**Kick-off: rooftop solar panel cleaning robot**

Contractors who clean rooftop solar arrays want to stop sending people out on wet glass with poles. They need a tracked, radio-controlled cleaning robot with a brush head at each end, for wet or dry work. We will sell it to them directly, about 200 a year.

**Work**
- Clean a strip at least 1,000 mm wide, and 2,000 m² an hour on straight runs.
- Run 10 hours on a charge from a 24 V battery, at a mean draw of 140 W on wet glass.
- Climb wet arrays pitched at 15 degrees, with hoses dragging up to 50 N.
- With the power cut, stay put on 20 degrees.
- Stop by itself at an array's edge.
- Answer the radio at 150 m in the open.

**The array**
- Module clamps stand up to 15 mm above the glass.
- Mean pressure under the tracks: 10 kPa at most.
- Glass reaches 60 °C in summer.
- Enclosed electrics: IP65.
- Water comes at 4 bar through 8 mm hose. The contractors' purifiers give 5 litres a minute.

**Handling**
- No more than 1,500 x 1,500 mm ready for work.
- 45 kg complete, carried by two people.
- A head must come off without tools, and the robot must still work with one head.

**Money and means**
- Works cost: 5,000 euros at most.
- All tooling together: 15,000 euros.
- We are a sheet-metal shop with some light machining. Our press brake folds up to 1,250 mm. Assembly is two people at benches, so nothing may need a long fitting job on the finished machine.

---

## What the roof asks for

My estimate of the mass is 51 kg, so I size the loads with that.

- **Climb at 15 degrees:** 51 x 9.81 x sin 15 + 50 N of hose = 180 N. At the track's 71.3 mm pitch radius that is 6.4 N m a side.
- **Parked at 20 degrees:** 171 + 50 = 221 N, or 7.9 N m a side.
- **Output:** 2,000 m²/h over a 1 m strip needs 33 m/min.
- **A 15 mm clamp** must pass under the belly and the brushes.

## A low box between two tracks

The body is 612 x 276 mm, with its floor 30 mm above the glass. A track runs along each side, and a hooded brush hangs across each end. The hoods are 1,200 mm long, which our brake can fold.

| Choice | Taken | Alternative | Why it loses |
|---|---|---|---|
| Track drive | Motor along the side wall, worm reducer | Planetary gearmotors across the box | Motor and brake are 128 mm long. Two take 256 of the 270 mm inside, before any gearhead |
| Brush drive | Motor beside the rail, toothed belt | Motor in line with the brush | Both heads share one frame and drive, turned half a turn, so 168 mm outside each drive plate makes 1,564 mm, over the limit |
| Head mounting | Pivot with a depth screw | Bolted rigidly | With the rear wheels on a clamp the front brush dips 8 mm. With 9 mm of set depth and a clamp below, 32 of the 40 mm bristles are used up |
| Box | Folded and welded sheet | Moulded shell | A mould of that size would take more than the tooling budget |

## Driving and holding the tracks

A 150 W motor gives 0.41 N m at 3,500 rpm. Through 40:1 at 62% efficiency that is 10 N m a track, against 6.4 for the climb. The rest is for brush, squeegee and belt drag. The 56-tooth wheel moves 448 mm a turn, so 87.5 rpm gives 39 m/min.

At 62% the worm won't lock itself. Each motor therefore has a spring-applied brake of 0.3 N m, or 12 N m at the track, against 7.9.

If the tracks slip, a safety line holds the robot by an eye on the deck. With the robot hanging, 51 x 9.81 + 50 = 550 N, the eye's 4 mm foot sees 550 x 24 / 125 = 106 MPa at its front screw holes, against about 205 where 304 yields. The deck under it is to be pull-tested. The line must be kept taut, since a slack one adds a jerk and can reach the tracks.

The drive shaft has a bearing on each side of its wheel. At the 20 N m peak its 14 mm end sees about 37 MPa, keyway ignored. The keyway can triple that at its edge, so strength and fatigue there are to be worked out before release. Two tie rods dowel the outer side plate to the inner one, so that the bearing seats line up again after the plate has been off for a track change.

The track is a bought 95 mm belt with a guide rib 4 mm high. To pass over both wheels the rib needs 2π x 4 = 25 mm of slack. Sliding the idler back 14 mm frees 28. Between the wheels, 472 mm apart, a two-roller bogie carries the lower run and swings 5.7 degrees each way.

## Brushes that ride over clamps

Each head is built on a 20 x 40 slotted rail and hangs on two 10 mm pins. Depth screws set the bristles 9 mm into the glass, and a foot under each lug lets them go no deeper. From there the head can rise 7.5 degrees, which lifts the brush 20 mm.

The brush motor gives 0.48 x 7 x 24/16 x 88% = 4.4 N m at 286 rpm. If the whole 9 kg head rested on the bristles at a friction of 0.5, the brush would need 88 x 0.5 x 0.065 = 2.9 N m. Under that load the 40 x 2 mm tube bends 0.7 mm between bearings.

Six 120-degree jets a head each wet 320 mm of glass, and neighbouring fans overlap, so no part of the brush stays dry. Each head takes its own hose. Dry work, without hoses, is to be tested for drag and cleaning.

## Materials and how we make them

| Pieces | Material | Process | What it asks of the shape |
|---|---|---|---|
| Box, lid, hoods, motor boxes | Aluminium 5052-H32, 1.5 to 3 mm | Laser, brake, weld, powder coat | Mostly inside radii of one thickness |
| Track side plates | 6061-T6, 5 mm | Laser, then bored and reamed | Flat, with all seats on through holes |
| Track wheels, rollers, rockers | Acetal | Turned, milled or cut from sheet | Bearing seats 0.15 mm tight |
| Shafts, axles, head pins | Stainless 303 | Turned | Stepped from the ends |
| Head brackets, safety-line eye | Stainless 304, 4 mm | Laser, brake | Two folds, the eye one |
| Rail | 6063-T6 stock section | Sawn, tapped | T-nuts take most fixings |
| Belt guard | ASA | Injection moulded | 2.5 mm wall, 1.5 degrees of draft |
| Skirts and flaps | EPDM, 2 mm | Cut, bends set over a form | One bend each |

The cost aim decides the hood: five folds and two welded ends need no tool. The guard is the one moulding. It is small, both heads use it, and its skirt, curved round the pulleys, would be slow to fold and weld.

## Keeping water and power apart

The pack, 25.2 V and 58 Ah, sits in a cradle under the lid. Drivers, fuses and control board sit on a tray that closes the floor from below on a foam gasket. The tray gives the drivers' heat to the shaded air. Each drive shaft leaves through a lip seal, and a membrane plug lets the box breathe.

The red button feeds the contactor's coil, so it cuts all four drives and the brakes close. Each motor has one 8 mm cable and a keyed plug, which a track motor shares with its brake's lead. The antenna is in the lamp's dome, outside the metal. The front and rear walls each have an edge sensor too, which takes over when the head at that end is off.

## Building and servicing it

1. Press in studs and nuts, weld and coat the box.
2. Fit inner side plates, spacers and bogies from outside.
3. Press bearing, seal and shaft into each carrier on the bench. Pass carriers and gearmotors in through the floor opening.
4. Fit wheels and idlers, slip on the tracks with the idlers slid back, add the outer plates with their grips, tension.
5. Fit sockets, button, meter, wall sensors and head brackets to the box's ends, and the eye to its deck. Wire the tray on the bench, screw it on, and plug in the motors from above. Load the battery and fit the lid.
6. Build each head separately, then pin it on and plug it in. Only brush depth is set on the finished machine, by screws, so no long fitting job is left there.

A head comes off by two pins, two plugs and a push-in hose. The heads take their four grips with them, so each track's outer plate carries one for the bare body, which could otherwise be dropped. Its 33 kg puts 16.5 kg on each.

## Check against the brief

| Target | Verdict |
|---|---|
| 1,000 mm strip | Met: 1,160 mm of bristles |
| 2,000 m²/h | Met on straight runs: 39.2 x 1.16 x 60 = 2,730 |
| 1,500 x 1,500 mm | Met: about 1,295 long, 1,306 wide |
| 45 kg | **Missed:** about 51 kg, to be weighed. May the heads be carried separately, leaving 51 - 2 x 9 = 33 kg? |
| 15 degree climb | Torque met for weight and hose. Brush drag and grip to be tested: it needs a friction of at least 0.37 on wet glass, and more where the bristles carry weight |
| Hold on 20 degrees | Torque met. Grip to be tested: at least 0.47 |
| 15 mm clamps | Belly screws clear the glass by 21.8 mm, the drive plates by about 25 mm. The lugs' feet stop the brushes at 9 mm of set depth, so that an 8 mm dip leaves 25 - 8 = 17 mm. **Missed** with a clamp under one track only: the body tips about the other track's outer edge, the far drive plate dips 15 x 373 / 435 = 13 mm, and with 12 left it can strike a second clamp. The heads must be able to tilt sideways, which isn't in the model yet. Without the feet the brushes could be set 21 mm deep, and the plates, down at about 13 mm, may strike a clamp. The price is that worn brushes must be changed sooner. The bolt through each brush's driven end reaches 55 - 25 = 30 mm from the axis, within the plates' 31, because its nut is sunk 2.5 mm into the core. On the core's surface the nut would need a 60 mm bolt, which reaches 35 mm and leaves only 13. Crossing to be tested |
| 10 kPa | Met: 500 N over 2 x 95 x 472 mm = 5.6 kPa |
| 10 hours | To be tested: 1,462 Wh / 140 W = 10.4 h |
| IP65 | To be tested |
| Edge stop | **Missed** where an edge is met very obliquely or while turning. Otherwise to be tested |
| 150 m radio | To be tested; the receiver is rated for 200 m |
| 60 °C glass | Bearing seats grip to about 67 °C: 0.15 / (32 x 0.0001) = 47 °C of rise. A seat turned 0.03 mm too large lets go at 58 °C, so the tolerance may only run smaller. Creep and battery to be tested |
| 5 l/min at 4 bar | 12 x 0.35 = 4.2 nominal, to be tested |
| Head off without tools, one-head work | Head off: met. One-head work: to be tested with either head off, since the wall's sensor at that end looks down only 96 mm beyond the wheels' axis. Without the front wall's sensor the robot could drive over an edge once the front head is off |
| Works cost, tooling | Not costed: parts, labour and the guard's mould are to be priced against 5,000 and 15,000 euros before release |

Weak spots that stay open:

- The worm wastes over a third of its input. A steady climb takes about 190 W into the reducers, so 140 W holds only as a mean over mixed runs. If tests show more than 1,462 / 10 = 146 W, the pack must grow.
- The reducer's rating at 3,500 rpm must be confirmed for the 20 N m peak, or the drivers' current limit lowered.
- The box has no fan, so on a hot day the pack's thermistor may stop the work. The pack's temperature over 60 °C glass is to be worked out; if it is too high, the pack needs a heat path to the walls.
- The edge sensors look down at the middle of each end. An edge met very obliquely, or while turning, is seen late, and the robot could fall. Each hood needs a sensor at both ends instead. Still to be worked out are how two leads share a hood's one sensor plug and run clear of the brush, and how near an array's side the robot may then work before they stop it.

The model that follows doesn't show the sensors at the hoods' ends yet. They hold up its release, since a fall could hurt someone, and so does the pull test of the safety-line eye.

design.py (build123d, millimetres) builds the pieces and their assembly, and ends with product, the parts list, where each made piece names the folder of its shop programs. Part 1 of 4:

FILE: design.py
"""Tracked solar panel cleaning robot with two brush heads. x is travel, y is across, z is up from the glass."""

from itertools import product as pairs
from math import acos, atan2, cos, degrees, hypot, pi, radians, sin, tan

from build123d import *


# ---------------------------------------------------------------- Body box
WALL, THIN = 3, 1.5
BOX_X, BOX_Y, DECK_Z, SLOPE = 306, 138, 163, 32
FLOOR_Z = 30
IN_X, IN_Y, IN_Z = BOX_X - WALL, BOX_Y - WALL, FLOOR_Z + WALL
HATCH_X, HATCH_Y, HATCH_R, RIM_H, RIM_T = (-238, 132), 110, 20, 13, 2  # opening and its rim under the lid
PANEL_Z, REAR_SOCKET_Y, FRONT_SOCKET_Y, SOCKET_D = 139, 50, 25, 22
SOCKET_SCREWS = [(-9.5, 12), (9.5, -12)]
BUTTON_Y, BUTTON_D, METER_Y, METER = 92, 19, -102, (45, 24)
WALL_GROMMET_Z, GROMMET_HOLE = 119, 8
BRACKET_HOLES = list(pairs((87, 107), (85, 109)))
BELLY_X, BELLY, BELLY_R = 154, (260, 226), 6  # opening in the floor, through which the drives and the electrics go in
VENT_AT, VENT_THREAD = (-200, -105), 12  # breather in the floor
FRONT_SENSOR_Z, FRONT_GROMMET_Z = 86, 66  # under the hanging caps of the front sockets
EYE_X, EYE, EYE_HOLE, EYE_SCREWS = 215, (25, 30, 40), (14, 26), list(pairs((-15, 9), (-20, 20)))  # for a safety line, on the deck

# ---------------------------------------------------------------- Lid
LID_X, LID_Y, LID_Z, LID_H, LID_T = (-256, 149), 121, 182, 16, 2
TAB_W, TAB_L = 80, 13
LAMP_X, LAMP_D, LAMP_THREAD = -52, 44, 22
HINGE_X, HINGE_Y, HINGE_Z, LID_OPEN = 156, 78, 169.5, 105
HINGE_FOOT_X, HINGE_FOOT_Y, HINGE_LEAF_Y, HINGE_LEAF_Z = 143, 20, 24, 172.5
CATCH_X, CATCH_Y, CATCH_HOLE = -248.5, 82, 18  # magnets
LID_FOAM = 6
RECEIVER_AT, LID_CLIP_X = (10, -40), (40, 90)  # the radio hangs under the lid, beside its antenna in the lamp
STAY_X, STAY_Y, STAY_Z, STAY_HOLE, STAY_D, STAY_LOOP = (-40, 4), 98, 174, 5, 3, 5.5  # cords from the lid to the deck

# ---------------------------------------------------------------- Inside the box
BATTERY, BATTERY_X, PAD_T, PAD_SQUEEZE = (240, 170, 104), -114, 3, 0.8
PAD = (BATTERY[0] - 4, BATTERY[1] - 4, 6)
CRADLE_T, CRADLE_H, CRADLE_TAB, CRADLE_FLARE, FLARE_ANGLE, ROD_Y = 2, 20, 50, 6, 30, 99
POLE_Y, POLE_Z = 6, 84
BATTERY_Z = IN_Z + CRADLE_T + PAD_T - PAD_SQUEEZE
BATTERY_TOP = BATTERY_Z + BATTERY[2]
TRAY_T, TRAY_LAP, TRAY_GAP, TRAY_FOAM = 3, 18, 3, 4.5
TRAY_TOP = FLOOR_Z - TRAY_GAP
TRAY_Z = TRAY_TOP - TRAY_T
TRAY = (BELLY[0] + 2 * TRAY_LAP, BELLY[1] + 2 * TRAY_LAP, 12)
TRAY_SCREWS = [(a * (BELLY[0] + TRAY_LAP) / 4, b * (BELLY[1] + TRAY_LAP) / 4) for a, b in pairs(range(-2, 3), repeat=2) if 2 in (abs(a), abs(b))]  # from the tray's middle
DRIVER, DRIVER_HOLE, DRIVER_X, DRIVER_Y = (92, 56, 24), 42, (134, 236), 31
UNIT_X, UNIT_HOLE = 52, 22
UNIT_Y = {"fuse": 46, "contactor": 12, "plus": -22, "minus": -50}
OUTLET_Y = {"right track": -100, "left track": 100, "front brush": -75, "rear brush": 75}  # a keyed socket for each motor, under the lid's opening
MOTOR_PLUG, MOTOR_PLUG_X, PLUG_DEPTH = (14, 18, 30), -8, 10
BOARD, BOARD_X, BOARD_POST = (112, 90, 1.6), 134, 40
BOARD_Z = TRAY_TOP + BOARD_POST
BOARD_HOLES = list(pairs((-51, 51), (-40, 40)))
BOARD_PLUGS = {  # the middle of each JST XH header; those whose leads leave the tray lie under the lid's opening
    "supply": (-36, 38), "coil": (-24, 38), "left track": (-6, 38), "rear brush": (16, 38),
    "receiver": (-38, -38), "meter": (-24, -38), "right track": (-6, -38), "front brush": (16, -38),
    "lamp": (-26, 10), "front sensor": (-26, -2), "rear sensor": (-26, -14), "wall sensor": (-26, -26),
    "front wall sensor": (-8, 22)}

# ---------------------------------------------------------------- Tracks: HTD 8M belt, 1392 long, on 56 teeth
TRACK_PITCH, TRACK_TEETH, WHEEL_TEETH = 8, 174, 56
AXLE_X, AXLE_Z = (TRACK_TEETH - WHEEL_TEETH) * TRACK_PITCH / 4, 77
WHEEL_D, GROOVE_D, GROOVE_R, TIP_R = 141.2, 5.4, 69.7, 1  # HTD 8M grooves, 3.6 deep, with rounded tips
BELT_BACK, BELT_TOOTH = 72.8, (2.58, 3.36, 0.78)  # an HTD 8M tooth: radius, height, root fillet
TRACK_Y, TRACK_W, SIPE_PITCH, SPLICE_AT = 193.5, 95, 14, 65
RIB_W, RIB_H, RIB_GROOVE = 11.5, 4, 12  # guide rib along the middle of the belt
WHEEL_IN, WHEEL_OUT = -37.5, TRACK_W / 2  # faces, from the middle of the track
WEB_IN, WEB_OUT, HUB_OUT, HUB_D, RECESS_D = -17.5, 22.5, 42, 46, 122
WHEEL_HOLES, WHEEL_HOLE_D, WHEEL_HOLE_R = 6, 22, 45
PLATE_T, PLATE_Y, PLATE_H, PLATE_BODY, EAR_X, EAR_R, EAR_START = 5, 250, 88, 151, 245, 25, 178
INNER_Y = BOX_Y + PLATE_T
SPACER_L = PLATE_Y - INNER_Y
WINDOW_X, WINDOW_Z, WINDOW = 6, 85, (126, 30)
CORNER_SPACERS = list(pairs((-148, 152), (47, 107)))
TOP_SPACERS = [(WINDOW_X + x, 111) for x in (-60, 60)]
TIE_RODS = [(WINDOW_X + x, AXLE_Z) for x in (-122, 122)]
DOWEL_D, TIE_SEAT_D = 6, 8  # the tie rods' ends: in the outer plate, and in the inner one
KEEPER_X = 17.5
TAKE_UP, SLACKEN, AXLE_FLATS = 4, 14, 12  # slid back, the idler frees 28 of belt, and the rib needs 25 to pass over the wheels
JACK_BLOCK, JACK_HOLE, JACK_H, JACK_STOP_X = (12, 26, 10), 8.5, 5.5, -188
FORK_X, INNER_JACK_L = -266, 50  # the inner plate's forked end, and the screw that pulls the idler's axle toward it
ANCHOR, ANCHOR_HOOK, ANCHOR_HOLE = (22, 40, 12), (8, 4.5), (7, 13)
BOGIE_X, BOGIE_Z, ROLLER_X, ROLLER_D, ROLLER_DROP = 16, 49, 63, 42, 18.2
ROCKER_T, ROCKER_GAP, ROLLER_L = 6, 85, 83
BOGIE_STOP, BOGIE_STOP_D = 30, 16
BOGIE_SWING = round(degrees((BOGIE_STOP_D - 10) / 2 / BOGIE_STOP), 1)
B6002, B6902, B6000 = (15, 32, 9, 20.4), (15, 28, 7, 19.2), (10, 26, 8, 15.1)  # bore, outside, width, inner ring
K5, N7 = 0.01, 0.02  # bearing fits that press: a shaft is this much over the bore, a metal seat this much under the outside
SLIP, LEAD_IN = 0.01, 0.4  # rings that stand still slide on or in (g6, H7), so that plates and idlers come off by hand

# ---------------------------------------------------------------- Track drive: size 030 worm reducer with a NEMA 23 input
WORM_RATIO, WORM_RISE, REDUCER_W, REDUCER_NECK, REDUCER_PCD, REDUCER_SPIGOT = 40, 30, 56, 55, 65, 55
CARRIER_Y, CARRIER_FLANGE, CARRIER_D, CARRIER_BOSS, CARRIER_L, CARRIER_SEAT = 124, 11, 80, 42, 40, 21
O_RING, O_RING_GROOVE = (38, 2), (38.8, 15.2, 2.65)  # the inner plate's bore squeezes it a fifth
REDUCER_Y = CARRIER_Y - REDUCER_W / 2
REDUCER_HOLES = [(REDUCER_PCD / 2 * cos(radians(a)), REDUCER_PCD / 2 * sin(radians(a))) for a in (45, 135, 225, 315)]
CARRIER_TAPS = [(s * REDUCER_PCD / 2, 0) for s in (-1, 1)]
NEMA_HOLES, MOTOR_L, BRAKE_D, BRAKE_L = list(pairs((-23.57, 23.57), repeat=2)), 100, 52, 28
OUTLET_RISE = 35  # of the motor's cable over its axis
SHAFT_Y, SHAFT_THREAD = 66, (5, 12)
SHAFT_KEYS = [(5, 40, REDUCER_Y, 14), (6, 45, TRACK_Y + 12, 20)]  # DIN 6885: width, length, middle, shaft

# ---------------------------------------------------------------- Brush head, in its own frame: origin in the rail, x outward, belt drive at -y
RAIL_X, RAIL_Z, HEAD_TILT = 399, 66, 11
RAIL_W, RAIL_H, SLOT_Z, RAIL_HOLE_Y, RAIL_HOLE_D = 20, 40, 10, 391, 5
HOOD_Y, HOOD_LIP, LIP_BOTTOM, HOOD_T = 600, 170, 60, 2
HOOD_FACETS = [(38, 75), (28, 55), (36, 35)]  # length, slope
HOOD_SCREWS = (-575, -288, 0, 288, 575)
NOTCH_Y, NOTCH_X, NOTCH_Z = 16, 134, 97
END_T = 8
DRIVE_Y, IDLE_Y = 606, HOOD_Y - THIN - END_T  # inner faces of the end plates
CAP_SCREWS, FLAP_SCREWS, WRAP_SCREWS, ARM_SCREW = [(22, 12), (62, 12)], [(72, 59), (87, 46)], [(118, 67), (158, 67)], (73, -1)
BRUSH_X, BRUSH_Z = 95, 8
BRUSH_D, END_FLOAT = 130, 0.5  # the depth screws press it 0 to 9 on to the glass
CORE_Y, CORE_D, TUBE_D, TUBE_WALL, PLUG_L, STUB_D, CROSS_Y = 586, 50, 40, 2, 40, 18, 577
BOND_GAP, STUB_GRIP, SLEEVE_SHORT, SLEEVE_SLOT, NUT_SINK = 0.1, 0.04, 6, (13, 18), 2.5
TUFT_ROWS, TUFT_PITCH = 18, 24
MOTOR_X, MOTOR_BOX, MOTOR_BOX_Y = -37, (-63.5, -19, 36.5), 398  # inside of the box: back, bottom, top
BOX_TABS_Z, BOX_TAB_X, GLAND_AT, GLAND_THREAD = (-8, 26), -44, (-26, 20), 16
BOX_FOOT = 10.5  # from the box's end to its screw in the rail
GEARHEAD_HOLES = list(pairs((-12.4, 12.4), repeat=2))
BELT_PITCH, BELT_TEETH, MOTOR_TEETH, BRUSH_TEETH, ROLLER_TEETH, BELT_W, PULLEY_W = 5, 77, 16, 24, 20, 15, 20  # HTD 5M
BELT_Y, ROLLER_AT, ECCENTRIC, ECCENTRIC_HOLE, ECCENTRIC_FLATS = 628, (45, 46.2), 1.2, 5.2, 13
RACE_D, RACE_W = 15, 17  # the tension roller's inner ring
GUARD = [(MOTOR_X, BRUSH_Z, 22), (BRUSH_X, BRUSH_Z, 26), (45, 55, 16)]
GUARD_Y, GUARD_T, PLATE_NOSE = 648, 2.5, 31
GUARD_SCREWS = (66, 96)  # along its underside
LUG_Y, LUG_W, LUG_T, LUG_HOLE, TONGUE, TONGUE_W = 112, 56, 7, 20, (-80, -12, 18), 14
PIVOT, PIN_D, DEPTH_X, SHELF_Z, SHELF_X, FLOAT = (-60, 5), 10, -29, -15, (-78, -21), 7.5
DEPTH_FOOT = 4.5  # half the width of the foot round each depth screw, which stands on the shelf at full depth
BUSH_D, BUSH_L, BUSH_FLANGE, PIN_NOSE, PIN_SINK = 13, 16, (16, 1.5), (6, 6), 1
PIN_PLAY = 0.13  # off the pin; the bush takes half of it as it is pressed in
PEG_X, PEG_D, PIN_NOTCH = PIVOT[0] - 9, 4, 5  # a peg in the collar's notch keeps the pin still and its clip upright
WEB_Y, BRACKET_Y, BRACKET_Z, BRACKET_T = 125, 77, (74, 120), 4
GRIP_Y, GRIP_PITCH = 258, 120
RUBBER, SKIRT_TOP, SKIRT_SCREW_Z, SKIRT_SCREWS, WRAP_X = 2, 74, 67, (-562, -315, -98, 98, 315, 562), 104
SIDE_FLAP = (408, 528)  # its hem, from the robot's middle
FRONT_SKIRT, REAR_SKIRT = 13, -31
WIPER_T, STRIP_T, WIPER_Z, WIPER_SCREWS, ANGLE_SCREWS = 3, 5, -31, [(k - 3.5) * 166 for k in range(8)], (-540, -180, 180, 540)
SPRAY_X, SPRAY_Z, SPRAY_D, SPRAY_WALL, TEE_D, TEE_HOLE, TEE_L, TEE_STOP = 160.5, 92, 8, 1, 14.9, 9.5, 23, 7
JET_Y = (85, 256, 512)  # each fan wets 320 of glass; the middle pair of jets hangs on flush studs
SPRAY_L = [far - near - 2 * TEE_STOP - 1 for near, far in zip((0, *JET_Y), JET_Y)]
CLAMP_T, CLAMP_Y, CLAMP_WALL, CLAMP_FOOT, CLAMP_DROP = 8, 11.7, 4, 5, 16.5  # hooks that hold the inlet
SENSOR_T, SENSOR_W, SENSOR_SCREW_Y, SENSOR_RISE, SENSOR_Z, SENSOR_H = 3, 62, 25.5, 12, 93, 18
SENSOR_REACH, WALL_SENSOR_REACH, SENSOR_HOLES = 64, 48, list(pairs((-15, 15), (-14, 14)))
LEAD_Y, LEAD_Z = 42, 83  # way of the sensor's lead through the hood
CONDUIT_D, CONDUIT_WALL, CONDUIT_R, CONDUIT_FROM, CONDUIT_TO = 8, 1, 24, (47, 70), 122  # its tube over the brush
CLIP_DROP, P_CLIP_AT = 6, (-15, 27)  # where clips hold their cables
MOTOR_CABLE = 8  # 3 x 1.5 mm2 and five Hall sensor cores

# ---------------------------------------------------------------- Fasteners
# Screws and nuts that don't lock themselves go in with medium thread locker, which also seals the threads in the walls and floor of the box.
CLEAR = {3: 3.4, 4: 4.5, 5: 5.5, 6: 6.6}
PITCH = {3: 0.5, 4: 0.7, 5: 0.8, 6: 1}
KEY = {3: 2.5, 4: 3, 5: 4, 6: 5}
CLINCH = {3: (4.2, 6.3, 1.5), 4: (5.4, 7.9, 2), 6: (8.7, 11, 4)}  # hole, body, height
POST_HOLE = {4: 7.1, 5: 7.1}
SUNK = 2.24  # ISO 10642 head, in diameters

X, Y, Z = Vector(1, 0, 0), Vector(0, 1, 0), Vector(0, 0, 1)
ON_FLOOR = (Align.CENTER, Align.CENTER, Align.MIN)
CUT = Mode.SUBTRACT
HEAD = Pos(RAIL_X, 0, RAIL_Z) * Rot(0, HEAD_TILT, 0)


# ================================================================ Sketch helpers
def outline(corners, plane=Plane.XY):
    """A face through corners (x, y), or (x, y, radius) where one is rounded."""
    points, runs = [Vector(c[0], c[1]) for c in corners], []
    for k, corner in enumerate(corners):
        p = points[k]
        if len(corner) == 2:
            runs.append([p])
            continue
        a, b = (points[k - 1] - p).normalized(), (points[(k + 1) % len(points)] - p).normalized()
        half, r = acos(a.dot(b)) / 2, corner[2]
        runs.append([p + a * (r / tan(half)), p + (a + b).normalized() * (r / sin(half) - r), p + b * (r / tan(half))])
    edges = []
    for run, following in zip(runs, runs[1:] + runs[:1]):
        if len(run) == 3:
            edges.append(Edge.make_three_point_arc(*run))
        if (following[0] - run[-1]).length > 1e-6:
            edges.append(Edge.make_line(run[-1], following[0]))
    face = Face(Wire(edges))
    return plane * (face if face.normal_at().Z > 0 else -face)


def beside(line, by):
    """The corners of a polyline moved to its left, each with the way that the line turns there."""
    points = [Vector(*p) for p in line]
    ways = [(b - a).normalized() for a, b in zip(points, points[1:])]
    moved = []
    for p, a, b in zip(points, ways[:1] + ways, ways + ways[-1:]):
        q = p + Z.cross(a + b) * (by / (1 + a.dot(b)))
        moved.append((q.X, q.Y, round(a.cross(b).Z, 6)))
    return moved


def folded(line, t, plane, radius=None):
    """Section of bent sheet along its middle line. The inside radius is one thickness unless given."""
    r, corners = radius or t, []
    for side in (1, -1):
        corners += [(x, y, r if turn * side > 0 else r + t) if turn else (x, y) for x, y, turn in beside(line, side * t / 2)][::side]
    return outline(corners, plane)


def wraps(circles):
    """For a loop run anticlockwise round circles (x, y, r): each circle with the angles at which the loop meets and leaves it."""
    leaves = [atan2(y1 - y0, x1 - x0) - acos((r0 - r1) / hypot(x1 - x0, y1 - y0)) for (x0, y0, r0), (x1, y1, r1) in zip(circles, circles[1:] + circles[:1])]
    return [(Vector(x, y), r, leaves[k - 1], leaves[k - 1] + (leaves[k] - leaves[k - 1]) % (2 * pi)) for k, (x, y, r) in enumerate(circles)]


def radial(angle):
    return Vector(cos(angle), sin(angle))


def hull(circles, grow=0, plane=Plane.XY):
    """The face inside a taut loop round circles."""
    arcs = [[c + radial(a) * (r + grow) for a in (meet, (meet + leave) / 2, leave)] for c, r, meet, leave in wraps(circles)]
    return plane * Face(Wire([e for arc, following in zip(arcs, arcs[1:] + arcs[:1]) for e in (Edge.make_three_point_arc(*arc), Edge.make_line(arc[2], following[0]))]))


def stations(circles, count):
    """Evenly spaced points round such a loop, each with its outward direction."""
    turns, runs = wraps(circles), []
    for (c, r, meet, leave), (c1, r1, _, _) in zip(turns, turns[1:] + turns[:1]):
        start, end = c + radial(leave) * r, c1 + radial(leave) * r1
        runs += [(r * (leave - meet), c, r, meet, None), ((end - start).length, start, 0, leave, (end - start).normalized())]
    found = []
    for k in range(count):
        s = k * sum(run[0] for run in runs) / count
        for length, origin, r, angle, way in runs:
            if s <= length:
                found.append((origin + radial(angle + s / r) * r, radial(angle + s / r)) if r else (origin + way * s, radial(angle)))
                break
            s -= length
    return found


def turned(profile):
    """Half section (radius, z) of a round piece."""
    return outline(profile, Plane.XZ)


def steps(lands, edge=0.5):
    """Outer profile of a shaft from lands (diameter, from, to), with each edge that stands out chamfered."""
    profile = []
    for k, (d, z0, z1) in enumerate(lands):
        r, before, after = d / 2, lands[k - 1][0] if k else 0, lands[k + 1][0] if k + 1 < len(lands) else 0
        low, high = (edge if d - other > 3 * edge else (d - other) / 2 for other in (before, after))
        profile += [(r - low, z0), (r, z0 + low)] if low > 0 else [(r, z0)]
        profile += [(r, z1 - high), (r - high, z1)] if high > 0 else [(r, z1)]
    return profile


def bores(lands, edge=0.5):
    """Inner profile from lands (diameter, from, to), with a lead-in at both mouths."""
    profile = [(d / 2, z) for d, z0, z1 in lands for z in (z0, z1)]
    (r0, z0), (r1, z1) = profile[0], profile[-1]
    return [(r0 + edge, z0), (r0, z0 + edge), *profile[1:-1], (r1, z1 - edge), (r1 + edge, z1)]


def section(outer, inner=None):
    """Half section between an outer profile and an inner one, or the axis."""
    return turned(outer + (inner or [(0, outer[0][1]), (0, outer[-1][1])])[::-1])


def rod(d, start, way, length):
    return Solid.make_cylinder(d / 2, length, Plane(start, z_dir=way))


def block(x, y, z):
    """A box between two values on each axis."""
    return Solid.make_box(*(abs(b - a) for a, b in (x, y, z)), Plane(tuple(min(v) for v in (x, y, z))))


def tapped(m, start, way, depth):
    """A blind tapped hole, drilled four pitches deeper than its thread."""
    return rod(m, start, way, depth) + rod(m - PITCH[m], start, way, depth + 4 * PITCH[m])


def lead_in(d, start, way, size=LEAD_IN):
    return Solid.make_cone(d / 2 + size, d / 2, size, Plane(start, z_dir=way))


def at(point, up=Z, across=None):
    """A place with its z along up."""
    up = Vector(up)
    return Plane(point, x_dir=across or (X if abs(up.X) < 0.01 else Y), z_dir=up).location


def level(x, z):
    """A point of the head's frame, in the robot's x and z."""
    p = (HEAD * Pos(x, 0, z)).position
    return p.X, p.Z


SLOPE_WAY, SLOPE_MID = (X + Z).normalized(), Vector(BOX_X - SLOPE / 2, 0, DECK_Z - SLOPE / 2)
FRONT_SOCKETS = [at(SLOPE_MID + Y * (s * FRONT_SOCKET_Y), SLOPE_WAY, Y) for s in (1, -1)]  # brush motor, edge sensor
REAR_SOCKETS = [at((-BOX_X, s * REAR_SOCKET_Y, PANEL_Z), -X, -Y) for s in (1, -1)]
DECK_LINE = [(-BOX_X + WALL / 2, FLOOR_Z), *[c[:2] for c in beside([(-BOX_X, 0), (-BOX_X, DECK_Z), (BOX_X - SLOPE, DECK_Z), (BOX_X, DECK_Z - SLOPE), (BOX_X, 0)], -WALL / 2)[1:-1]], (BOX_X - WALL / 2, FLOOR_Z)]
DECK_TAPS = [((place * Pos(*p)).position, -Plane(place).z_dir) for place in FRONT_SOCKETS + REAR_SOCKETS for p in SOCKET_SCREWS]
HINGE_FEET = [(HINGE_FOOT_X, s * HINGE_Y + t * HINGE_FOOT_Y, DECK_Z) for s, t in pairs((-1, 1), repeat=2)]
CATCH_FEET = [(CATCH_X, s * CATCH_Y + t * CATCH_HOLE, DECK_Z) for s, t in pairs((-1, 1), repeat=2)]
DECK_TAPS += [(Vector(p), -Z) for p in HINGE_FEET + CATCH_FEET]
LEAF_HOLES = [s * HINGE_Y + t * HINGE_LEAF_Y for s, t in pairs((-1, 1), repeat=2)]
SIDE_STUDS = CORNER_SPACERS + TOP_SPACERS + [(BOGIE_X, BOGIE_Z)]
STOP_AT = (BOGIE_X + BOGIE_STOP, BOGIE_Z)
CARRIER_BOLTS, CARRIER_SCREWS = ([(AXLE_X + x, AXLE_Z + z) for x, z in spots] for spots in (REDUCER_HOLES, CARRIER_TAPS))
WALL_HOLES = [(p, 6) for p in SIDE_STUDS] + [(p, CLEAR[6]) for p in CARRIER_BOLTS + CARRIER_SCREWS] + [(STOP_AT, CLINCH[6][0]), ((AXLE_X, AXLE_Z), CARRIER_BOSS + 1)]
DRIVERS = list(pairs(DRIVER_X, (-DRIVER_Y, DRIVER_Y)))  # right track, left track, front brush, rear brush
UNIT_STUDS = [(x + s * DRIVER_HOLE, y) for x, y in DRIVERS for s in (-1, 1)] + [(UNIT_X + s * UNIT_HOLE, y) for y in {**UNIT_Y, **OUTLET_Y}.values() for s in (-1, 1)]
BOARD_STUDS = [(BOARD_X + x, y) for x, y in BOARD_HOLES]
RECEIVER_STUDS = [(RECEIVER_AT[0] + s * UNIT_HOLE, RECEIVER_AT[1]) for s in (-1, 1)]
TRACK_LOOP = [(s * AXLE_X, 0, WHEEL_TEETH * TRACK_PITCH / 2 / pi) for s in (1, -1)]
BELT_LOOP = [(MOTOR_X, BRUSH_Z, MOTOR_TEETH * BELT_PITCH / 2 / pi), (BRUSH_X, BRUSH_Z, BRUSH_TEETH * BELT_PITCH / 2 / pi), (*ROLLER_AT, ROLLER_TEETH * BELT_PITCH / 2 / pi)]
HOOD_LINE = [(1 - RAIL_W / 2, (RAIL_H + HOOD_T) / 2), (RAIL_W / 2 + 0.5, (RAIL_H + HOOD_T) / 2)]
for run, slope in HOOD_FACETS:
    HOOD_LINE.append((HOOD_LINE[-1][0] + run * cos(radians(slope)), HOOD_LINE[-1][1] + run * sin(radians(slope))))
HOOD_LINE += [(HOOD_LIP - HOOD_T / 2, HOOD_LINE[-1][1]), (HOOD_LIP - HOOD_T / 2, LIP_BOTTOM)]
ROOF_Z = HOOD_LINE[-2][1] - HOOD_T / 2
FACET_WAY = Vector(-sin(radians(HOOD_FACETS[1][1])), 0, cos(radians(HOOD_FACETS[1][1])))
FACET_HOLE = Vector((HOOD_LINE[2][0] + HOOD_LINE[3][0]) / 2, LEAD_Y, (HOOD_LINE[2][1] + HOOD_LINE[3][1]) / 2) + FACET_WAY * (HOOD_T / 2)
CONDUIT_SLOPE, CONDUIT_Z = HOOD_FACETS[2][1], ROOF_Z - CONDUIT_D / 2
CONDUIT_LINE = [CONDUIT_FROM, (CONDUIT_FROM[0] + (CONDUIT_Z - CONDUIT_FROM[1]) / tan(radians(CONDUIT_SLOPE)), CONDUIT_Z), (CONDUIT_TO, CONDUIT_Z)]
JET_STUDS = [(s * (JET_Y[0] + t * TEE_HOLE), SPRAY_Z - TEE_HOLE) for s, t in pairs((-1, 1), repeat=2)]
JET_SCREWS = [(s * y, SPRAY_Z - TEE_HOLE) for s in (-1, 1) for y in (JET_Y[1] - TEE_HOLE, JET_Y[1] + TEE_HOLE, JET_Y[2] - TEE_HOLE)]
CLAMP_STUDS = [(s * CLAMP_Y, SPRAY_Z - CLAMP_DROP) for s in (-1, 1)]
GUARD_DOWN = radial(wraps(GUARD)[0][3])
GUARD_FEET = [Vector(*GUARD[0][:2]) + GUARD_DOWN * GUARD[0][2] + Z.cross(GUARD_DOWN) * s for s in GUARD_SCREWS]
GUARD_SEAT = GUARD_T + 0.2
PLATE_EDGE_TAPS = [(p - GUARD_DOWN * GUARD_SEAT, -GUARD_DOWN) for p in GUARD_FEET] + [(Vector(MOTOR_BOX[0], z), X) for z in BOX_TABS_Z] + [(Vector(BOX_TAB_X, MOTOR_BOX[2]), -Y)]


# ================================================================ Body box and lid, drawn where they stand
def make_tub():
    y, z = BOX_Y - WALL / 2, FLOOR_Z + WALL / 2
    with BuildPart() as tub:
        extrude(folded([(-y, DECK_Z), (-y, z), (y, z), (y, DECK_Z)], WALL, Plane.YZ), amount=IN_X, both=True)
        under_deck = [(x, z, WALL) if turn else (x, 0) for x, z, turn in beside(DECK_LINE, -WALL / 2)]
        extrude(outline(under_deck, Plane.XZ), amount=BOX_Y, both=True, mode=Mode.INTERSECT)
        add([rod(d, (x, -BOX_Y, z), Y, 2 * BOX_Y) for (x, z), d in WALL_HOLES], mode=CUT)
        with BuildSketch(Plane.XY.offset(FLOOR_Z)):
            with Locations((BELLY_X, 0)):
                RectangleRounded(*BELLY, BELLY_R)
            with Locations(*[(BELLY_X + x, y) for x, y in TRAY_SCREWS], *[(BATTERY_X, s * ROD_Y) for s in (-1, 1)]):
                Circle(POST_HOLE[4] / 2)
            with Locations(VENT_AT):
                Circle(VENT_THREAD / 2 + 0.15)
        extrude(amount=WALL, mode=CUT)
    return tub.part


def make_deck():
    """Its strips beside the opening are welded all along to the side walls and the rim, and carry the box's twist with them."""
    with BuildPart() as deck:
        extrude(folded(DECK_LINE, WALL, Plane.XZ), amount=BOX_Y, both=True)
        fillet(deck.edges().filter_by(Axis.X).group_by(Axis.Z)[0], 2 * WALL)
        with BuildSketch(Plane.XY.offset(DECK_Z)):
            with Locations((sum(HATCH_X) / 2, 0)):
                RectangleRounded(HATCH_X[1] - HATCH_X[0], 2 * HATCH_Y, HATCH_R)
        extrude(amount=-WALL, mode=CUT)
        for s in (-1, 1):  # ears for the lid's stays
            ear = [(-14, HATCH_Y), (-7, STAY_Y, 4), (7, STAY_Y, 4), (14, HATCH_Y)]
            extrude(outline([(STAY_X[1] + x, s * y, *r) for x, y, *r in ear], Plane.XY.offset(DECK_Z)), amount=-WALL)
            add(rod(STAY_HOLE, (STAY_X[1], s * (STAY_Y + 6.3), DECK_Z), -Z, WALL), mode=CUT)
        with Locations(*FRONT_SOCKETS, *REAR_SOCKETS):
            Hole(SOCKET_D / 2, WALL)
        with BuildSketch(Plane.YZ.offset(-BOX_X)):
            with Locations((BUTTON_Y, PANEL_Z)):
                Circle(BUTTON_D / 2 + 0.1)
            with Locations((METER_Y, PANEL_Z)):
                Rectangle(METER[0] + 0.4, METER[1] + 0.4)
            with Locations((0, WALL_GROMMET_Z)):
                Circle(GROMMET_HOLE / 2)
            with Locations(*[(s * SENSOR_SCREW_Y, PANEL_Z) for s in (-1, 1)]):
                Circle(CLINCH[4][0] / 2)
        extrude(amount=WALL, mode=CUT)
        add([rod(CLINCH[6][0], (-BOX_X, s * y, z), X, 2 * BOX_X) for s in (-1, 1) for y, z in BRACKET_HOLES], mode=CUT)
        add([rod(CLINCH[4][0], (BOX_X, s * SENSOR_SCREW_Y, FRONT_SENSOR_Z), -X, WALL) for s in (-1, 1)] + [rod(GROMMET_HOLE, (BOX_X, 0, FRONT_GROMMET_Z), -X, WALL)], mode=CUT)
        add([rod(CLINCH[6][0], (EYE_X + x, y, DECK_Z), -Z, WALL) for x, y in EYE_SCREWS], mode=CUT)
        add([rod(3, p, way, WALL) for p, way in DECK_TAPS], mode=CUT)
    return deck.part


def make_rim_half():
    """Half of the upstand round the opening."""
    x, y = (HATCH_X[1] - HATCH_X[0] + RIM_T) / 2, HATCH_Y + RIM_T / 2
    with BuildPart() as rim:
        extrude(folded([(0, -y), (x, -y), (x, y), (0, y)], RIM_T, Plane.XY, HATCH_R), amount=RIM_H)
    return rim.part


def pan(length, width, height, t):
    """An open pan folded from one blank, standing on z = 0, with ears that close its corners."""
    x, y = length / 2, width / 2
    with BuildPart() as part:
        extrude(folded([(t / 2 - x, height), (t / 2 - x, t / 2), (x - t / 2, t / 2), (x - t / 2, height)], t, Plane.XZ), amount=y - 2 * t, both=True)
        extrude(folded([(t / 2 - y, height), (t / 2 - y, t / 2), (y - t / 2, t / 2), (y - t / 2, height)], t, Plane.YZ), amount=x - 2 * t, both=True)
        for s in (-1, 1):
            add(block((t - x + 0.2, x - t - 0.2), (s * y, s * (y - t)), (2 * t, height)))
            add(block((s * x, s * (x - t)), (t - y + 0.2, y - t - 0.2), (2 * t, height)))
    return part.part


def make_battery_cradle():
    """Its flared walls lead the pack in from 8 off its place."""
    t, top = CRADLE_T, CRADLE_H + CRADLE_FLARE / tan(radians(FLARE_ANGLE))
    with BuildPart() as cradle:
        for size, width, plane in ((BATTERY[0], BATTERY[1], Plane.XZ), (BATTERY[1], CRADLE_TAB, Plane.YZ)):
            wall = size / 2 + 1.5 * t
            half = [(wall, t / 2), (wall, CRADLE_H), (wall + CRADLE_FLARE, top)]
            extrude(folded([(-x, z) for x, z in half[::-1]] + half, t, plane), amount=width / 2, both=True)
    return cradle.part


def make_battery_pad():
    with BuildPart() as pad:
        with BuildSketch():
            RectangleRounded(*PAD)
        extrude(amount=PAD_T)
    return pad.part


def make_battery_bar():
    """Holds the pack down in its cradle."""
    x, t = 14, CRADLE_T
    with BuildPart() as bar:
        extrude(folded([(-x, 12), (-x, t / 2), (x, t / 2), (x, 12)], t, Plane.XZ), amount=ROD_Y + 8, both=True)
        with Locations((0, -ROD_Y), (0, ROD_Y)):
            Hole(3)
    return bar.part


def make_lid():
    with BuildPart() as lid:
        add(Pos(sum(LID_X) / 2, 0, LID_Z) * Rot(180, 0, 0) * pan(LID_X[1] - LID_X[0], 2 * LID_Y, LID_H, LID_T))
        with Locations((LAMP_X, 0, LID_Z)):
            Hole(LAMP_THREAD / 2 + 0.2, LID_T)
        with Locations(*[(x, y, LID_Z) for x, y in RECEIVER_STUDS]):
            Hole(1.5, LID_T)
        add([rod(CLINCH[3][0], (LID_X[1], y, HINGE_LEAF_Z), -X, LID_T) for y in LEAF_HOLES], mode=CUT)
    return lid.part


def make_lid_tab():
    """Welded to the lid's rounded edge, and ground flush with its top."""
    with BuildPart() as tab:
        extrude(outline([(0, -TAB_W / 2), (0, TAB_W / 2), (-TAB_L, TAB_W / 2 - 5, 8), (-TAB_L, 5 - TAB_W / 2, 8)]), amount=RIM_T)
    return tab.part


def make_stay_lug():
    """Hangs from the lid's underside, y = 0."""
    with BuildPart() as lug:
        extrude(outline([(-14, 0), (-7, -12, 4), (7, -12, 4), (14, 0)]), amount=LID_T)
        with Locations((0, STAY_Z - LID_Z + LID_T)):
            Hole(STAY_HOLE / 2)
    return lug.part


GASKET_OUTSIDE, GASKET_INSIDE = [(HATCH_X[1] - HATCH_X[0] + 2 * w, 2 * (HATCH_Y + w), HATCH_R + w) for w in (6, -4)]


def make_lid_gasket():
    """Soft closed-cell foam (10 kPa), pressed a third by the rim."""
    with BuildPart() as gasket:
        with BuildSketch():
            RectangleRounded(*GASKET_OUTSIDE)
            RectangleRounded(*GASKET_INSIDE, mode=CUT)
        extrude(amount=LID_FOAM)
    return gasket.part


def make_tray():
    """Shuts the floor from below. It carries the electrics, and gives the drivers' heat to the shaded air under the robot."""
    with BuildPart() as tray:
        with BuildSketch():
            with Locations((BELLY_X, 0)):
                RectangleRounded(*TRAY)
        extrude(amount=TRAY_T)
        with Locations(*[(BELLY_X + x, y) for x, y in TRAY_SCREWS]):
            Hole(CLEAR[4] / 2)
        with Locations(*UNIT_STUDS, *BOARD_STUDS):
            Hole(1.5)
    return tray.part


def make_tray_gasket():
    """Closed-cell foam, pressed a third when the tray meets its standoffs."""
    with BuildPart() as gasket:
        with BuildSketch():
            RectangleRounded(*TRAY)
            RectangleRounded(*BELLY, BELLY_R, mode=CUT)
            with Locations(*TRAY_SCREWS):
                Circle(POST_HOLE[4] / 2, mode=CUT)
        extrude(amount=TRAY_FOAM)
    return gasket.part


def make_control_board():
    with BuildPart() as board:
        Box(*BOARD, align=ON_FLOOR)
        with Locations(*BOARD_HOLES):
            Hole(1.6)
    return board.part


def head_bracket(side):
    """Bolts to an end wall; its web takes the head's pin and its shelf the depth screw."""
    root, (low, high), t = BOX_X + 2 * BRACKET_T, BRACKET_Z, BRACKET_T
    heel, toe = (level(x, SHELF_Z + t) for x in SHELF_X)
    with BuildPart() as bracket:
        web = [(root, low), heel, toe, (*level(SHELF_X[1], 10), 8), (root + 5, high), (root, high)]
        extrude(outline(web, Plane.XZ.offset(-side * (WEB_Y - t / 2))), amount=t / 2, both=True)
        foot = [(BOX_X + t / 2, side * BRACKET_Y), (BOX_X + t / 2, side * (WEB_Y - t / 2)), (root, side * (WEB_Y - t / 2))]
        extrude(folded(foot, t, Plane.XY.offset(low)), amount=high - low)
        fillet(bracket.edges().filter_by(Axis.X).sort_by(Axis.Y)[::side][:2], 5)
        shelf = [(side * (WEB_Y - 22), SHELF_Z - t / 2), (side * (WEB_Y - t / 2), SHELF_Z - t / 2), (side * (WEB_Y - t / 2), SHELF_Z + t)]
        extrude(HEAD * folded(shelf, t, Plane.YZ.offset(SHELF_X[0])), amount=SHELF_X[1] - SHELF_X[0])
        add([rod(CLEAR[6], (BOX_X, side * y, z), X, t) for y, z in BRACKET_HOLES], mode=CUT)
        mouth = (PIVOT[0], side * WEB_Y, PIVOT[1])
        add([HEAD * rod(PIN_D, mouth, Y * -side, t), HEAD * lead_in(PIN_D, mouth, Y * -side, PIN_SINK), HEAD * rod(PEG_D, (PEG_X, *mouth[1:]), Y * -side, t)], mode=CUT)
    return bracket.part


def make_left_bracket():
    return head_bracket(1)


def make_right_bracket():
    return head_bracket(-1)


def make_line_eye():
    """Takes the hook of a safety line. Its foot is screwed to the deck, at z = 0."""
    (x, y, top), (d, z), t = EYE, EYE_HOLE, BRACKET_T
    with BuildPart() as eye:
        extrude(folded([(-x, t / 2), (x - t / 2, t / 2), (x - t / 2, top)], t, Plane.XZ), amount=y, both=True)
        fillet(eye.edges().filter_by(Axis.X).group_by(Axis.Z)[-1], 12)
        fillet(eye.edges().filter_by(Axis.Z).group_by(Axis.X)[0], 5)
        add([rod(CLEAR[6], (a, b, 0), Z, t) for a, b in EYE_SCREWS] + [rod(d, (x - t, 0, z), X, t)], mode=CUT)
    return eye.part


# ================================================================ Track units: plates in the robot's x and z, round pieces along z
def side_plate(holes, taps, seat, dowel, nose=EAR_R, tail=(-EAR_X - EAR_R, EAR_R)):
    """The outline that both plates of a track share, with the idler's slot and the drive shaft's seat."""
    top, ear = PLATE_H / 2, EAR_R
    upper = [(tail[0], ear, tail[1]), (-EAR_START, ear, 10), (-PLATE_BODY - 6, top, 16), (PLATE_BODY + 6, top, 16), (EAR_START, ear, 10), (EAR_X + ear, ear, ear)]
    if nose > ear:
        upper[3:] = [(AXLE_X + nose, top, nose)]
    with BuildPart() as plate:
        extrude(outline([(x, AXLE_Z + z, r) for x, z, r in upper] + [(x, AXLE_Z - z, r) for x, z, r in upper[::-1]]), amount=PLATE_T)
        with BuildSketch():
            with Locations((-AXLE_X + (SLACKEN - TAKE_UP) / 2, AXLE_Z)):
                RectangleRounded(B6002[0] + SLACKEN + TAKE_UP, AXLE_FLATS + 0.5, 1.5)
        extrude(amount=PLATE_T, mode=CUT)
        add([rod(d, p, Z, PLATE_T) for d, spots in ((CLEAR[6], holes), (4, taps), (dowel, TIE_RODS), (seat, [(AXLE_X, AXLE_Z)])) for p in spots], mode=CUT)
        add([lead_in(seat, (AXLE_X, AXLE_Z, 0), Z), lead_in(seat, (AXLE_X, AXLE_Z, PLATE_T), -Z)], mode=CUT)
    return plate.part


OUTER_TAPS = [(AXLE_X + s * KEEPER_X, AXLE_Z) for s in (-1, 1)] + [(JACK_STOP_X, AXLE_Z + s * JACK_HOLE) for s in (-1, 1)]
INNER_TAPS = [(FORK_X + ANCHOR_HOLE[0], AXLE_Z + s * ANCHOR_HOLE[1]) for s in (-1, 1)]


def make_outer_plate():
    with BuildPart() as plate:
        add(side_plate(SIDE_STUDS, OUTER_TAPS, B6902[1] + SLIP, DOWEL_D))
        with BuildSketch():
            with Locations((WINDOW_X, WINDOW_Z)):
                SlotOverall(*WINDOW)
        extrude(amount=PLATE_T, mode=CUT)
    return plate.part


def make_inner_plate():
    """Bedded on sealant, it stiffens the side wall and centres the bearing carrier."""
    with BuildPart() as plate:
        add(side_plate(SIDE_STUDS + CARRIER_BOLTS + CARRIER_SCREWS + [STOP_AT], INNER_TAPS, CARRIER_BOSS, TIE_SEAT_D, PLATE_H / 2, (FORK_X, 3)))
        add(block((FORK_X, -AXLE_X), [AXLE_Z + s * (AXLE_FLATS + 0.5) / 2 for s in (-1, 1)], (0, PLATE_T)), mode=CUT)
    return plate.part


# Rods that are tapped at both ends: their lands, thread and its depth. Those of hexagon bar screw on to studs in the wall
SPACER_FLATS, BOGIE_FLATS, CORNERS = 14, 16, 1.16
SPACER = ([(SPACER_FLATS * CORNERS, 0, SPACER_L)], 6, 18, SPACER_FLATS)
ROCKER_SEAT = TRACK_Y - ROCKER_GAP / 2 - INNER_Y
BOGIE_AXLE = ([(11.94, 0, ROCKER_SEAT + 0.2), (BOGIE_FLATS * CORNERS, ROCKER_SEAT + 0.2, ROCKER_SEAT + ROCKER_GAP - 0.2), (11.94, ROCKER_SEAT + ROCKER_GAP - 0.2, SPACER_L)], 6, 18, BOGIE_FLATS)
ROLLER_SEAT = (ROCKER_GAP - ROLLER_L) / 2 + B6000[2]
ROLLER_AXLE = ([(B6000[0] - SLIP, 0, ROLLER_SEAT), (14, ROLLER_SEAT, ROCKER_GAP - ROLLER_SEAT), (B6000[0] - SLIP, ROCKER_GAP - ROLLER_SEAT, ROCKER_GAP)], 5, 13)


def tapped_rod(lands, m, depth, flats=0):
    with BuildPart() as part:
        revolve(section(steps(lands)), Axis.Z)
        if flats:
            with BuildSketch():
                RegularPolygon(flats / 2, 6, major_radius=False)
            extrude(amount=lands[-1][2], mode=Mode.INTERSECT)
        add([tapped(m, (0, 0, 0), Z, depth), tapped(m, (0, 0, lands[-1][2]), -Z, depth)], mode=CUT)
    return part.part


def make_spacer():
    return tapped_rod(*SPACER)


TIE_ROD = [(TIE_SEAT_D + 0.03, 0.5 - PLATE_T, 0), (12, 0, SPACER_L), (DOWEL_D - 0.02, SPACER_L, SPACER_L + PLATE_T)]


def make_tie_rod():
    """Pressed into the inner plate, it dowels the outer one, so that the drive shaft's two seats stay in line."""
    return shaft(TIE_ROD)


def make_bogie_axle():
    return tapped_rod(*BOGIE_AXLE)


def make_roller_axle():
    return tapped_rod(*ROLLER_AXLE)


ROLLER_ENDS = [(s * ROLLER_X, -ROLLER_DROP) for s in (-1, 1)]
ROCKER_BORE = 12


def make_rocker():
    with BuildPart() as rocker:
        for x, z in ROLLER_ENDS:
            extrude(hull([(0, 11, 24), (x, z, 14)]), amount=ROCKER_T)
        Hole(ROCKER_BORE / 2)
        with Locations((-BOGIE_STOP, 0), (BOGIE_STOP, 0)):
            Hole(BOGIE_STOP_D / 2)
        with Locations(*[(x, z, ROCKER_T) for x, z in ROLLER_ENDS]):
            CounterSinkHole(CLEAR[5] / 2, SUNK * 5 / 2, counter_sink_angle=90)
    return rocker.part


SEAT_GRIP = 0.15  # acetal takes its bearings this much tight, against a shoulder, and still grips them on a hot panel
ROLLER_GROOVE = ROLLER_D - 8
ROLLER_BORE = [(B6000[1] - SEAT_GRIP, -ROLLER_L / 2, B6000[2] - ROLLER_L / 2), (22, B6000[2] - ROLLER_L / 2, ROLLER_L / 2 - B6000[2]), (B6000[1] - SEAT_GRIP, ROLLER_L / 2 - B6000[2], ROLLER_L / 2)]


def grooved(d, groove_d, start, end):
    """Outer profile of a wheel or roller with the groove for the track's rib at z = 0."""
    r, g = d / 2, RIB_GROOVE / 2
    return [(r - 0.5, start), (r, start + 0.5), (r, -g), (groove_d / 2, -g), (groove_d / 2, g), (r, g), (r, end - 0.5), (r - 0.5, end)]


def make_roller():
    with BuildPart() as roller:
        revolve(section(grooved(ROLLER_D, ROLLER_GROOVE, -ROLLER_L / 2, ROLLER_L / 2), bores(ROLLER_BORE)), Axis.Z)
    return roller.part


WHEEL_BLANK, WHEEL_GROOVE = 150, WHEEL_D - 2 * RIB_H - 2
DRIVE_BORE, WHEEL_KEYWAY = [(20, WEB_IN, HUB_OUT)], (6, 12.8)
IDLER_BORE = [(B6002[1] - SEAT_GRIP, WEB_IN, WEB_IN + B6002[2]), (27, WEB_IN + B6002[2], HUB_OUT - B6002[2]), (B6002[1] - SEAT_GRIP, HUB_OUT - B6002[2], HUB_OUT)]


def track_wheel(bore, first_hole):
    r, blank, g, recess, hub = WHEEL_D / 2, WHEEL_BLANK / 2, RIB_GROOVE / 2, RECESS_D / 2, HUB_D / 2
    outer = [(recess, WEB_IN), (recess, WHEEL_IN), (blank, WHEEL_IN), (blank, -g), (WHEEL_GROOVE / 2, -g), (WHEEL_GROOVE / 2, g), (blank, g),
             (blank, WHEEL_OUT), (recess, WHEEL_OUT), (recess, WEB_OUT), (hub, WEB_OUT), (hub, HUB_OUT)]
    with BuildPart() as wheel:
        with BuildSketch(Plane.XY.offset(WHEEL_IN)) as teeth:
            Circle(r)
            with PolarLocations(GROOVE_R, WHEEL_TEETH):
                Circle(GROOVE_D / 2, mode=CUT)
            fillet([v for v in teeth.vertices() if abs(hypot(v.X, v.Y) - r) < 0.001], TIP_R)
        extrude(amount=WHEEL_OUT - WHEEL_IN)
        revolve(section(outer, bores(bore)), Axis.Z, mode=Mode.INTERSECT)
        with PolarLocations(WHEEL_HOLE_R, WHEEL_HOLES, first_hole):
            Hole(WHEEL_HOLE_D / 2)
    return wheel.part


def make_drive_wheel():
    width, reach = WHEEL_KEYWAY
    with BuildPart() as wheel:
        add(track_wheel(DRIVE_BORE, 180 / WHEEL_HOLES))
        add(block((0, reach), (-width / 2, width / 2), (WEB_IN, HUB_OUT)), mode=CUT)
    return wheel.part


def make_idler_wheel():
    return track_wheel(IDLER_BORE, 0)


# Shafts: z is the distance from the robot's middle. Circlip grooves (diameter, from, width) are DIN 471.
HUB_FROM, HUB_TO, OUTER_Y = TRACK_Y + WEB_IN, TRACK_Y + HUB_OUT, PLATE_Y + PLATE_T
INNER_BEARING_Y = CARRIER_Y + CARRIER_SEAT
DRIVE_SHAFT = [(13.98, SHAFT_Y, INNER_BEARING_Y - 3), (B6002[0] + K5, INNER_BEARING_Y - 3, INNER_BEARING_Y + B6002[2]), (20, INNER_BEARING_Y + B6002[2], HUB_FROM - 8), (25, HUB_FROM - 8, HUB_FROM),
               (19.98, HUB_FROM, HUB_TO - 0.5), (B6902[0] + K5, HUB_TO - 0.5, OUTER_Y)]
WHEEL_SLEEVE = ([(28, HUB_TO, HUB_TO + 4), (18.5, HUB_TO + 4, OUTER_Y - B6902[2])], [(B6902[0] + 0.1, HUB_TO, OUTER_Y - B6902[2])])
IDLER_AXLE = [(B6002[0] - SLIP, BOX_Y + 0.5, HUB_FROM + B6002[2]), (19, HUB_FROM + B6002[2], HUB_TO - B6002[2]), (B6002[0] - SLIP, HUB_TO - B6002[2], OUTER_Y + 2 * JACK_H + 2)]
IDLER_GROOVES = [(14.3, HUB_FROM - 1.1, 1.1), (14.3, HUB_TO, 1.1)]
JACK_Y = (INNER_Y, OUTER_Y + JACK_H)
IDLER_FLATS = [(IDLER_AXLE[0][1], INNER_Y + 0.2), (PLATE_Y - 0.2, IDLER_AXLE[-1][2])]


def key_depth(width):
    return {4: 2.5, 5: 3, 6: 3.5}[width]


def groove(d, z, width):
    return turned([(d / 2, z), (d, z), (d, z + width), (d / 2, z + width)])


def shaft(lands, grooves=(), keys=()):
    """A stepped shaft with its circlip grooves, and keyways that face +x."""
    with BuildPart() as part:
        revolve(section(steps(lands)), Axis.Z)
        for spot in grooves:
            revolve(groove(*spot), Axis.Z, mode=CUT)
        for width, length, middle, d in keys:
            with BuildSketch(Plane((d / 2 - key_depth(width), 0, middle), x_dir=Z, z_dir=X)):
                SlotOverall(length, width)
            extrude(amount=width, mode=CUT)
    return part.part


def make_drive_shaft():
    """A screw in its tapped centre hole draws the outer bearing on."""
    m, depth = SHAFT_THREAD
    with BuildPart() as part:
        add(shaft(DRIVE_SHAFT, keys=SHAFT_KEYS))
        add([tapped(m, (0, 0, SHAFT_Y), Z, depth), tapped(m, (0, 0, OUTER_Y), -Z, depth)], mode=CUT)
    return part.part


def bush(outer, inner):
    with BuildPart() as part:
        revolve(section(steps(outer, 0.3), bores(inner, 0.3)), Axis.Z)
    return part.part

def make_wheel_sleeve():
    """Holds the drive wheel against its shoulder from the outer bearing."""
    return bush(*WHEEL_SLEEVE)


def make_idler_axle():
    with BuildPart() as axle:
        add(shaft(IDLER_AXLE, IDLER_GROOVES))
        add([block((-10, 10), (s * AXLE_FLATS / 2, s * 10), run) for s in (-1, 1) for run in IDLER_FLATS], mode=CUT)
        add([rod(5, (-10, 0, y), X, 20) for y in JACK_Y], mode=CUT)
    return axle.part


CARRIER = [(CARRIER_D, 0, CARRIER_FLANGE), (CARRIER_BOSS - 0.04, CARRIER_FLANGE, CARRIER_L)]
CARRIER_BORE = [(REDUCER_SPIGOT, 0, 2.5), (28, 2.5, CARRIER_SEAT), (B6002[1] - N7, CARRIER_SEAT, CARRIER_L)]


def make_bearing_carrier():
    """Holds the drive shaft's inner bearing and lip seal, and centres the reducer."""
    with BuildPart() as carrier:
        revolve(section(steps(CARRIER), bores(CARRIER_BORE)), Axis.Z)
        revolve(groove(*O_RING_GROOVE), Axis.Z, mode=CUT)
        with Locations(*REDUCER_HOLES):
            Hole(CLEAR[6] / 2)
        with Locations(*CARRIER_TAPS):
            Hole(3)
    return carrier.part


def make_jack_stop():
    with BuildPart() as stop:
        Box(*JACK_BLOCK, align=ON_FLOOR)
        with Locations((0, -JACK_HOLE), (0, JACK_HOLE)):
            Hole(CLEAR[4] / 2)
    return stop.part


def make_jack_anchor():
    """Hooks over the inner plate's fork, at x = 0, and takes the head of the screw that pulls the axle's inner end."""
    (length, width, height), (hook, drop) = ANCHOR, ANCHOR_HOOK
    with BuildPart() as anchor:
        extrude(outline([(-hook, -drop), (0, -drop), (0, 0), (length - hook, 0), (length - hook, height - drop), (-hook, height - drop)], Plane.XZ), amount=width / 2, both=True)
        add(rod(CLEAR[5], (-hook, 0, 0), X, length), mode=CUT)
        with Locations(*[(ANCHOR_HOLE[0], s * ANCHOR_HOLE[1]) for s in (-1, 1)]):
            Hole(CLEAR[4] / 2)
    return anchor.part


# ================================================================ Brush head
def rail_section():
    """20 x 40 T-slot section with 6 mm slots: its outline and its hollow."""
    w, h = RAIL_W / 2, RAIL_H / 2
    slot = [(-3.1, 0), (-3.1, 1.8), (-5.5, 1.8), (-5.5, 3.45), (-2.85, 6.1), (2.85, 6.1), (5.5, 3.45), (5.5, 1.8), (3.1, 1.8), (3.1, 0)]
    half = [(1 - w, -h), *[(a, d - h) for a, d in slot], (w - 1, -h), (w, 1 - h), *[(w - d, z + a) for z in (-SLOT_Z, SLOT_Z) for a, d in slot], (w, h - 1)]
    hollow = [(8.2, -2.7), (8.2, 2.7), (6.25, 2.7), (2.85, 6.1), (-2.85, 6.1), (-6.25, 2.7)]
    return half + [(-x, -y) for x, y in half], hollow + [(-x, -y) for x, y in hollow]


RAIL_L, RAIL_THREAD = DRIVE_Y + IDLE_Y, 16


def make_rail():
    outer, hollow = rail_section()
    with BuildPart() as rail:
        extrude(outline(outer), amount=RAIL_L)
        extrude(outline(hollow), amount=RAIL_L, mode=CUT)
        with Locations((0, -SLOT_Z), (0, SLOT_Z)):
            Hole((5 - PITCH[5]) / 2)
        add([rod(5, (0, s * SLOT_Z, z), Z, RAIL_THREAD) for s in (-1, 1) for z in (0, RAIL_L - RAIL_THREAD)], mode=CUT)
        add([rod(RAIL_HOLE_D, (-RAIL_W / 2, s * SLOT_Z, IDLE_Y - RAIL_HOLE_Y), X, RAIL_W) for s in (-1, 1)], mode=CUT)
    return rail.part


def drive_plate_outline(grow=0):
    """The guard is screwed to its lower edge, and stands 1 clear of its peak."""
    back, bottom, top = MOTOR_BOX
    motor_end = outline([(back - grow, bottom - grow, 2), (12 + grow, bottom - grow, 2), (12 + grow, top + grow), (back - grow, top + grow, 2)])
    x, z, r = GUARD[2]
    return hull([*GUARD[:2], (x, z - 1, r)], grow - GUARD_SEAT) + motor_end + Pos(BRUSH_X, BRUSH_Z) * Face(Wire.make_circle(PLATE_NOSE + grow))


SHAFT_HOLE, GEARHEAD_PILOT, EDGE_THREAD, CAP_HOLE = 22, 25, 8, 5
ECCENTRIC_AT = (ROLLER_AT[0] + ECCENTRIC, ROLLER_AT[1])


def make_drive_plate():
    """z = 0 is the face toward the brush."""
    with BuildPart() as plate:
        extrude(drive_plate_outline(), amount=END_T)
        add([rod(B6902[1] + SLIP, (BRUSH_X, BRUSH_Z), Z, B6902[2]), rod(SHAFT_HOLE, (BRUSH_X, BRUSH_Z), Z, END_T)], mode=CUT)
        add(lead_in(B6902[1] + SLIP, (BRUSH_X, BRUSH_Z), Z), mode=CUT)
        with Locations((MOTOR_X, BRUSH_Z)):
            Hole(GEARHEAD_PILOT / 2 + 0.1)
        with Locations(*CAP_SCREWS):
            Hole(CAP_HOLE / 2)
        with Locations(*[(MOTOR_X + x, BRUSH_Z + z, END_T) for x, z in GEARHEAD_HOLES]):
            CounterSinkHole(CLEAR[4] / 2, SUNK * 4 / 2, counter_sink_angle=90)
        with Locations(ECCENTRIC_AT):
            Hole(2.5)
        with Locations((0, -SLOT_Z, END_T), (0, SLOT_Z, END_T)):
            CounterSinkHole(CLEAR[5] / 2, SUNK * 5 / 2, counter_sink_angle=90)
        add([tapped(3, p + Z * (END_T / 2), way, EDGE_THREAD) for p, way in PLATE_EDGE_TAPS], mode=CUT)
    return plate.part


def make_idle_arm():
    """z = END_T is the face toward the brush."""
    w, h = RAIL_W / 2, RAIL_H / 2
    with BuildPart() as arm:
        extrude(outline([(-w, -h, 2), (w + 2, -h, 4), (w + 14, -9, 6), (BRUSH_X, -9), (BRUSH_X, h), (-w, h, 2)]), amount=END_T)
        add(rod(44, (BRUSH_X, BRUSH_Z), Z, END_T))
        add([rod(B6902[1] + SLIP, (BRUSH_X, BRUSH_Z, END_T), -Z, B6902[2]), rod(SHAFT_HOLE, (BRUSH_X, BRUSH_Z), Z, END_T)], mode=CUT)
        add(lead_in(B6902[1] + SLIP, (BRUSH_X, BRUSH_Z, END_T), -Z), mode=CUT)
        with Locations((0, -SLOT_Z), (0, SLOT_Z)):
            Hole(CLEAR[5] / 2)
        with Locations(*CAP_SCREWS, ARM_SCREW):
            Hole(2)
    return arm.part


def make_hood():
    lip = [(*p, CLEAR[3]) for p in JET_SCREWS] + [(*p, 3) for p in JET_STUDS + CLAMP_STUDS] + [(y, SKIRT_SCREW_Z, CLINCH[4][0]) for y in SKIRT_SCREWS]
    lip += [(s * SENSOR_SCREW_Y, SENSOR_Z, CLINCH[4][0]) for s in (-1, 1)] + [(LEAD_Y, LEAD_Z, GROMMET_HOLE)]
    with BuildPart() as hood:
        extrude(folded(HOOD_LINE, HOOD_T, Plane.XZ), amount=HOOD_Y, both=True)
        add(block((NOTCH_X, HOOD_LIP + 1), (-NOTCH_Y, NOTCH_Y), (NOTCH_Z, NOTCH_Z + 10)), mode=CUT)
        add([rod(CLEAR[5], (0, y, RAIL_H / 2), Z, HOOD_T) for y in HOOD_SCREWS], mode=CUT)
        add([rod(d, (HOOD_LIP, y, z), -X, HOOD_T) for y, z, d in lip], mode=CUT)
        add(rod(GROMMET_HOLE, FACET_HOLE + FACET_WAY, -FACET_WAY, HOOD_T + 2), mode=CUT)
    return hood.part


def make_conduit():
    """Welded under the hood's roof, it keeps the sensor's lead out of the brush."""
    with BuildPart() as conduit:
        with BuildLine(Plane.XZ) as path:
            FilletPolyline(*CONDUIT_LINE, radius=CONDUIT_R)
        with BuildSketch(Plane((CONDUIT_TO, 0, CONDUIT_Z), z_dir=X)):
            Circle(CONDUIT_D / 2)
            Circle(CONDUIT_D / 2 - CONDUIT_WALL, mode=CUT)
        sweep(path=path.wire())
    return conduit.part


def make_hood_end():
    inside = beside(HOOD_LINE, -HOOD_T / 2)
    heel = inside[1][0] + 1.5
    with BuildPart() as end:
        roof = [(x, z, HOOD_T) for x, z, _ in inside[2:-1]]
        start = (heel, inside[1][1] + 1.5 * tan(radians(HOOD_FACETS[0][1])))
        extrude(outline([(heel, 4, 2), start, *roof, inside[-1][:2], (132, LIP_BOTTOM - 2, 6), (112, 34, 8), (80, 30, 8), (80, -8, 4), (64, -8, 4), (56, 4, 4)]), amount=THIN)
        with Locations(*CAP_SCREWS, *FLAP_SCREWS, *WRAP_SCREWS, ARM_SCREW):
            Hole(CLINCH[4][0] / 2)
    return end.part
